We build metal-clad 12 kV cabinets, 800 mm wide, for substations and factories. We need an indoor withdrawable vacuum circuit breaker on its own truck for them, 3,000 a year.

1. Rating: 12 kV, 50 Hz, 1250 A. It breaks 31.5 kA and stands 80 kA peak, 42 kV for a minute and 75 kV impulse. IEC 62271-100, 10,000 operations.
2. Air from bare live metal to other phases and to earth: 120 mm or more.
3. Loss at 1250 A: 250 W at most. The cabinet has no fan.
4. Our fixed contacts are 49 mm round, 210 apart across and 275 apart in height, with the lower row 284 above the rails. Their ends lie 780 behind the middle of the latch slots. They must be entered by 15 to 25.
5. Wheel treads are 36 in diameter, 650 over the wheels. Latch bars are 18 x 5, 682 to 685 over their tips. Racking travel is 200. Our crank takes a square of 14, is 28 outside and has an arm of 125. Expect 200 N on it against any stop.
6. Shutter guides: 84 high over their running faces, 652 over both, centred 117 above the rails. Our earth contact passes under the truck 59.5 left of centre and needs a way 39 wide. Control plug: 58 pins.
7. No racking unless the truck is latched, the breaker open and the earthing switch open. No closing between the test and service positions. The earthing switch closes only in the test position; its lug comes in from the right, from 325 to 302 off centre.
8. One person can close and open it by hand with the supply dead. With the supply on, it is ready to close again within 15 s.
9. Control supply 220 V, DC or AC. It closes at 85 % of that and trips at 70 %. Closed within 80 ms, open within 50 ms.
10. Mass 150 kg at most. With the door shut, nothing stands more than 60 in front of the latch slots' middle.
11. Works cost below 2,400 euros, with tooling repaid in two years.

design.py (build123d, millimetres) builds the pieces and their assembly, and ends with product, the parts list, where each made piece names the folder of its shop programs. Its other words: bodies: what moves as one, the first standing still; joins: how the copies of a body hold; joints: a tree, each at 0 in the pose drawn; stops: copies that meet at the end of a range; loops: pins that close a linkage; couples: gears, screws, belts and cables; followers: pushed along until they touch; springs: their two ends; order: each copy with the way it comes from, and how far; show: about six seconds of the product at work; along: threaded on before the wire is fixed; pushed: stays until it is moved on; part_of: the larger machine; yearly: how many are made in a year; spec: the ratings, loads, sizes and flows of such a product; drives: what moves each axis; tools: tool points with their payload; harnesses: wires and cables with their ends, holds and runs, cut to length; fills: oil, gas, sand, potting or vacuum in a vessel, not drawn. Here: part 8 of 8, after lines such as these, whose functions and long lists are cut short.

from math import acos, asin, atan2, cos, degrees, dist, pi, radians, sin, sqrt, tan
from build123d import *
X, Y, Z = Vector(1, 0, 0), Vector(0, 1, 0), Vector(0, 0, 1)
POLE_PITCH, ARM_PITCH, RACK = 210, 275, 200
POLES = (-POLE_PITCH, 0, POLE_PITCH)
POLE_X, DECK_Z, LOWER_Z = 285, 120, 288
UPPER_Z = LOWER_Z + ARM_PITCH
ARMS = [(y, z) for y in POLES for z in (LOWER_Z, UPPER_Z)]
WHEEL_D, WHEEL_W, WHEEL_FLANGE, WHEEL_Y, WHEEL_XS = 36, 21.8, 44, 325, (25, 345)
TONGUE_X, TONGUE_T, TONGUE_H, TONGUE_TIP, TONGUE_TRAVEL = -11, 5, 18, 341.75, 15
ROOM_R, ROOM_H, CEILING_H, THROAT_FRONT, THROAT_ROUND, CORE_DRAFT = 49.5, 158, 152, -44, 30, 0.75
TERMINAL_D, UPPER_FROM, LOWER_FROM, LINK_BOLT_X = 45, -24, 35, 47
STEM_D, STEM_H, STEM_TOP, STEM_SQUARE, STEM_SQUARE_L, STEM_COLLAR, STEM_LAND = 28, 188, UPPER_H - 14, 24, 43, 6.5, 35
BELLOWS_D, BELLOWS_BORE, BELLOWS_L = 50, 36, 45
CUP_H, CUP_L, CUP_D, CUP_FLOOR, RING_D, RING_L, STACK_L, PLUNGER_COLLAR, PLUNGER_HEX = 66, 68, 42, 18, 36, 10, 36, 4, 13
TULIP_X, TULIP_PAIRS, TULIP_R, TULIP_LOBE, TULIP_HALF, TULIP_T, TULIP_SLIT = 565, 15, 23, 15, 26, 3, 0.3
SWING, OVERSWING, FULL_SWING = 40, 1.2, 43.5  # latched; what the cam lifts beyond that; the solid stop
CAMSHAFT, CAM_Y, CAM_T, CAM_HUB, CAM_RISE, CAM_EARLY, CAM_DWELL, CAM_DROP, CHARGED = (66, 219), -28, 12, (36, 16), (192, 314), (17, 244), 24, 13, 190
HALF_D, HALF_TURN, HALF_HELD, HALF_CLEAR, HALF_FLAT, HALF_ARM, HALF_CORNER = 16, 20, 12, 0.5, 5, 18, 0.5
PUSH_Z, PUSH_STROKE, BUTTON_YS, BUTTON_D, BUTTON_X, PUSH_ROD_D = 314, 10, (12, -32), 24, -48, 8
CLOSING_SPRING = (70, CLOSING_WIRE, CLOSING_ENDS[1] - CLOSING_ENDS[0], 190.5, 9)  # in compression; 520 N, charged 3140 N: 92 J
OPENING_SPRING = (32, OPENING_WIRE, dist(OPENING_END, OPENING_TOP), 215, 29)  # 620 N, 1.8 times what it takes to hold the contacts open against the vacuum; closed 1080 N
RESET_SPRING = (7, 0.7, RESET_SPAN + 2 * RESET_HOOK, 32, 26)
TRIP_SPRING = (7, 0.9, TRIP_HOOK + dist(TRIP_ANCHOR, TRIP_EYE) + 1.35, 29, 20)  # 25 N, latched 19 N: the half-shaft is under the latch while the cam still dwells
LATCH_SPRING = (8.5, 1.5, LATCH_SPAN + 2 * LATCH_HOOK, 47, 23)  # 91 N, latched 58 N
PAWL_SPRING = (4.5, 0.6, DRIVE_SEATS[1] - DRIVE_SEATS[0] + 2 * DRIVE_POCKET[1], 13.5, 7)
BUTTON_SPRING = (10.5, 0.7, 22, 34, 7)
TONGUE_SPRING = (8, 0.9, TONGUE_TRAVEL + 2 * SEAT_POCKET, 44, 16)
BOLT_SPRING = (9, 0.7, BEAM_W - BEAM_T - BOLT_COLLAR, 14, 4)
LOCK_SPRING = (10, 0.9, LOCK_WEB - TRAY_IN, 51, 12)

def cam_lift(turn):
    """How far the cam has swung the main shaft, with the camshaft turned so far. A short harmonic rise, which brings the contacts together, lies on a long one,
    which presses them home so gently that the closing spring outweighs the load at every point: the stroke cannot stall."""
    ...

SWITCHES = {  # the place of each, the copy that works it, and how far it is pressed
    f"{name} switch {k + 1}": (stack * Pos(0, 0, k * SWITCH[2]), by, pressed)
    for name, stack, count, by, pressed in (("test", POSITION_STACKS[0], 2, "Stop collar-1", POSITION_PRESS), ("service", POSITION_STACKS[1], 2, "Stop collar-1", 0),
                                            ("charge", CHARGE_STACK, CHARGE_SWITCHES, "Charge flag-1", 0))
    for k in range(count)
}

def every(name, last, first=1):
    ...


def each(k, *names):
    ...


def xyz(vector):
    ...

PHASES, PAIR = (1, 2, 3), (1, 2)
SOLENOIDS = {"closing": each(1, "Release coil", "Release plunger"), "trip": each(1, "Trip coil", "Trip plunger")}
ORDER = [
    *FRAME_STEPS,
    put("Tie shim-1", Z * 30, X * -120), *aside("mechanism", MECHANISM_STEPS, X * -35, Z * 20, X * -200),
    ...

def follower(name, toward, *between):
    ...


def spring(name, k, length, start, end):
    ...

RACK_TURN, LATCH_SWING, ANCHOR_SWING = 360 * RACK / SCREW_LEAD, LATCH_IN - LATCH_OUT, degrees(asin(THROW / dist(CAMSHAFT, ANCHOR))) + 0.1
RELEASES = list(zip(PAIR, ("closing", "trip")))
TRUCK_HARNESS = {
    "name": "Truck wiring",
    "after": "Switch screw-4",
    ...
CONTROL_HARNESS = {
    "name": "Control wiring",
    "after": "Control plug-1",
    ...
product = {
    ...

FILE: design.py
    "followers": [
        follower("trip latch", 1, "Latch roller-1", "Latch sector-1"),
        follower("driving pawl", -1, "Driving pawl-1", "Charging gear-1", "Pawl lifter-1"),
        follower("closing release", -1, "Paddle-1", "Closing rod-1", "Release plunger-1"),
        {"joint": "trip release", "between": ["Paddle-2", "Trip rod-1", "Trip plunger-1"], "pushed": True},  # its spring brings it back as far as the latch's rim lets it
        {"joint": "main shaft", "between": ["Cam roller-1", "Closing cam-1"], "pushed": True},  # the latch keeps it there until the springs open it
        *[follower(f"contact {k}", 1, *each(k, "Plunger", "Ring nut")) for k in PHASES],
        follower("damper", 1, "Damper rod-1", "Crank-5"),
        follower("blocking rod", -1, "Blocking rod-1", "Blocking pin-1"),
        follower("blocking pawl", 1, "Blocking pawl-1", "Crank-2", "Blocking rod-1"),
        follower("lock plate", -1, "Lock finger-1", "Pole lever-2", "Blocking rod-1"),
        follower("charge flag", -1, "Charge flag-1", "Limit cam-1"),
        *[follower(f"locking bolt {k}", 1, f"Locking bolt-{k}", "Tray-1") for k in PAIR],
        *[follower(name, -1, f"Microswitch plunger-{k}", by) for k, (name, (_, by, _)) in enumerate(SWITCHES.items(), 1)],
    ],
    "springs": [
        spring("Closing spring", 1, CLOSING_SPRING[2], "spring rod", "spring anchor"),
        spring("Pawl spring", 1, PAWL_SPRING[2], "camshaft", "driving pawl"),
        spring("Opening spring", 1, OPENING_SPRING[2], "breaker", "main shaft"),
        spring("Latch spring", 1, LATCH_SPRING[2], "breaker", "trip latch"),
        spring("Lock spring", 1, LOCK_SPRING[2], "breaker", "lock plate"),
        spring("Button spring", 3, BUTTON_SPRING[2], "breaker", "blocking rod"),
        spring("Trip spring", 1, TRIP_SPRING[2], "breaker", "trip release"),
        *[spring("Reset spring", k, RESET_SPRING[2], "breaker", body) for k, body in enumerate(("closing release", "earthing slide", "blocking pawl"), 1)],
        *[one for k, kind in RELEASES for one in (
            spring("Button spring", k, BUTTON_SPRING[2], "breaker", f"{kind} button"),
            spring("Tongue spring", k, TONGUE_SPRING[2], "beam", f"tongue {k}"), spring("Bolt spring", k, BOLT_SPRING[2], "beam", f"locking bolt {k}"))],
        *[one for k, y in zip(PHASES, POLES) for one in (
            spring("Contact spring", k, STACK_L, f"pull rod {k}", f"contact {k}"), spring("Bellows", k, BELLOWS_L, "breaker", f"contact {k}"),
            {"copy": f"Flexible link-{k}", "from": ["breaker", [POLE_X + LINK_BOLT_X, y, DECK_Z + ROOM_H]], "to": [f"contact {k}", [POLE_X, y, DECK_Z + STEM_H]]})],
    ],
    "drives": [
        {"joint": "camshaft", "by": ["Motor case-1", "Motor shaft-1"], "rated": 80, "peak": 110, "speed": 33, "brake": False},  # through freewheel and gears; the backstop holds it one way
        *[{"joint": f"{kind} coil", "by": SOLENOIDS[kind], "rated": push, "peak": 2 * push, "speed": 800, "brake": False} for kind, push in (("closing", 55), ("trip", 65))],
    ],
    "tools": [{"on": "Contact arm-4", "at": [TULIP_X, 0, UPPER_Z], "payload_kg": 0}],
    "fills": [{"in": tube, "of": "vacuum", "litres": 0.25} for tube in every("Envelope", 6)],
    "harnesses": [TRUCK_HARNESS, CONTROL_HARNESS],
    "order": ORDER,
    "show": [
        *[{"move": {f"tongue {k}": at for k in PAIR}, "seconds": 0.3} for at in (TONGUE_TRAVEL, 0)],  # latched to the cabinet
        {"move": {"racking screw": RACK_TURN, **{f"wheel {k}": round(degrees(2 * RACK / WHEEL_D)) for k in range(1, 5)}}, "seconds": 1.5},  # racked in
        {"move": {"camshaft": CHARGED}, "seconds": 1},  # charged
        {"move": {"closing button": PUSH_STROKE}, "seconds": 0.2},
        *[{"move": {"camshaft": turn, "main shaft": round(cam_lift(turn) + 0.6, 2)}, "seconds": 0.06, "steady": True} for turn in range(*CAM_RISE, 12)],
        {"move": {"camshaft": CAM_RISE[1] + CAM_DWELL + 10, "trip release": -HALF_HELD}, "seconds": 0.1, "steady": True},  # the half-shaft turns in under the latch
        {"move": {"camshaft": 360, "main shaft": SWING, "closing button": 0}, "seconds": 0.4},  # closed and latched
        {"move": {"trip coil": PUSH_STROKE}, "seconds": 0.2},
        {"move": {"main shaft": 0}, "seconds": 0.4},  # open
        {"move": {"trip coil": 0, "trip release": 0, "racking screw": 0, **{f"wheel {k}": 0 for k in range(1, 5)}}, "seconds": 1.2},  # withdrawn
    ],
    "spec": {
        "grams": 123000,
        "size": [650, 683.5, 651], "volts": 12000, "amps": 1250, "hz": 50, "ka": 31.5, "bil_kv": 75, "watts_lost": 210,
        "mates": [[f"Tulip finger-{2 * TULIP_PAIRS * k + 1}", "tulip 49", [TULIP_X + TULIP_HALF, y, z], xyz(X)] for k, (y, z) in enumerate(ARMS)],
        "swap": {"pull": xyz(-X), "grip": "Handle-1", "release": "tongue 1", "live": False, "tools": True},
        "loads": [{"joint": "main shaft", "newton_metres": 140}, *[{"on": f"Fixed contact-{k}", "newtons": 3100, "way": xyz(Z)} for k in PHASES]],
        "work": [
            {"drive": "racking screw", "by": "hand", "out": "racking", "travel": RACK, "newtons": 1500, "rated": 25000},  # 200 N on the cabinet's crank of 125
            {"drive": "main shaft", "by": "spring", "out": "pull rod 2", "travel": 13},
        ],
    },
}
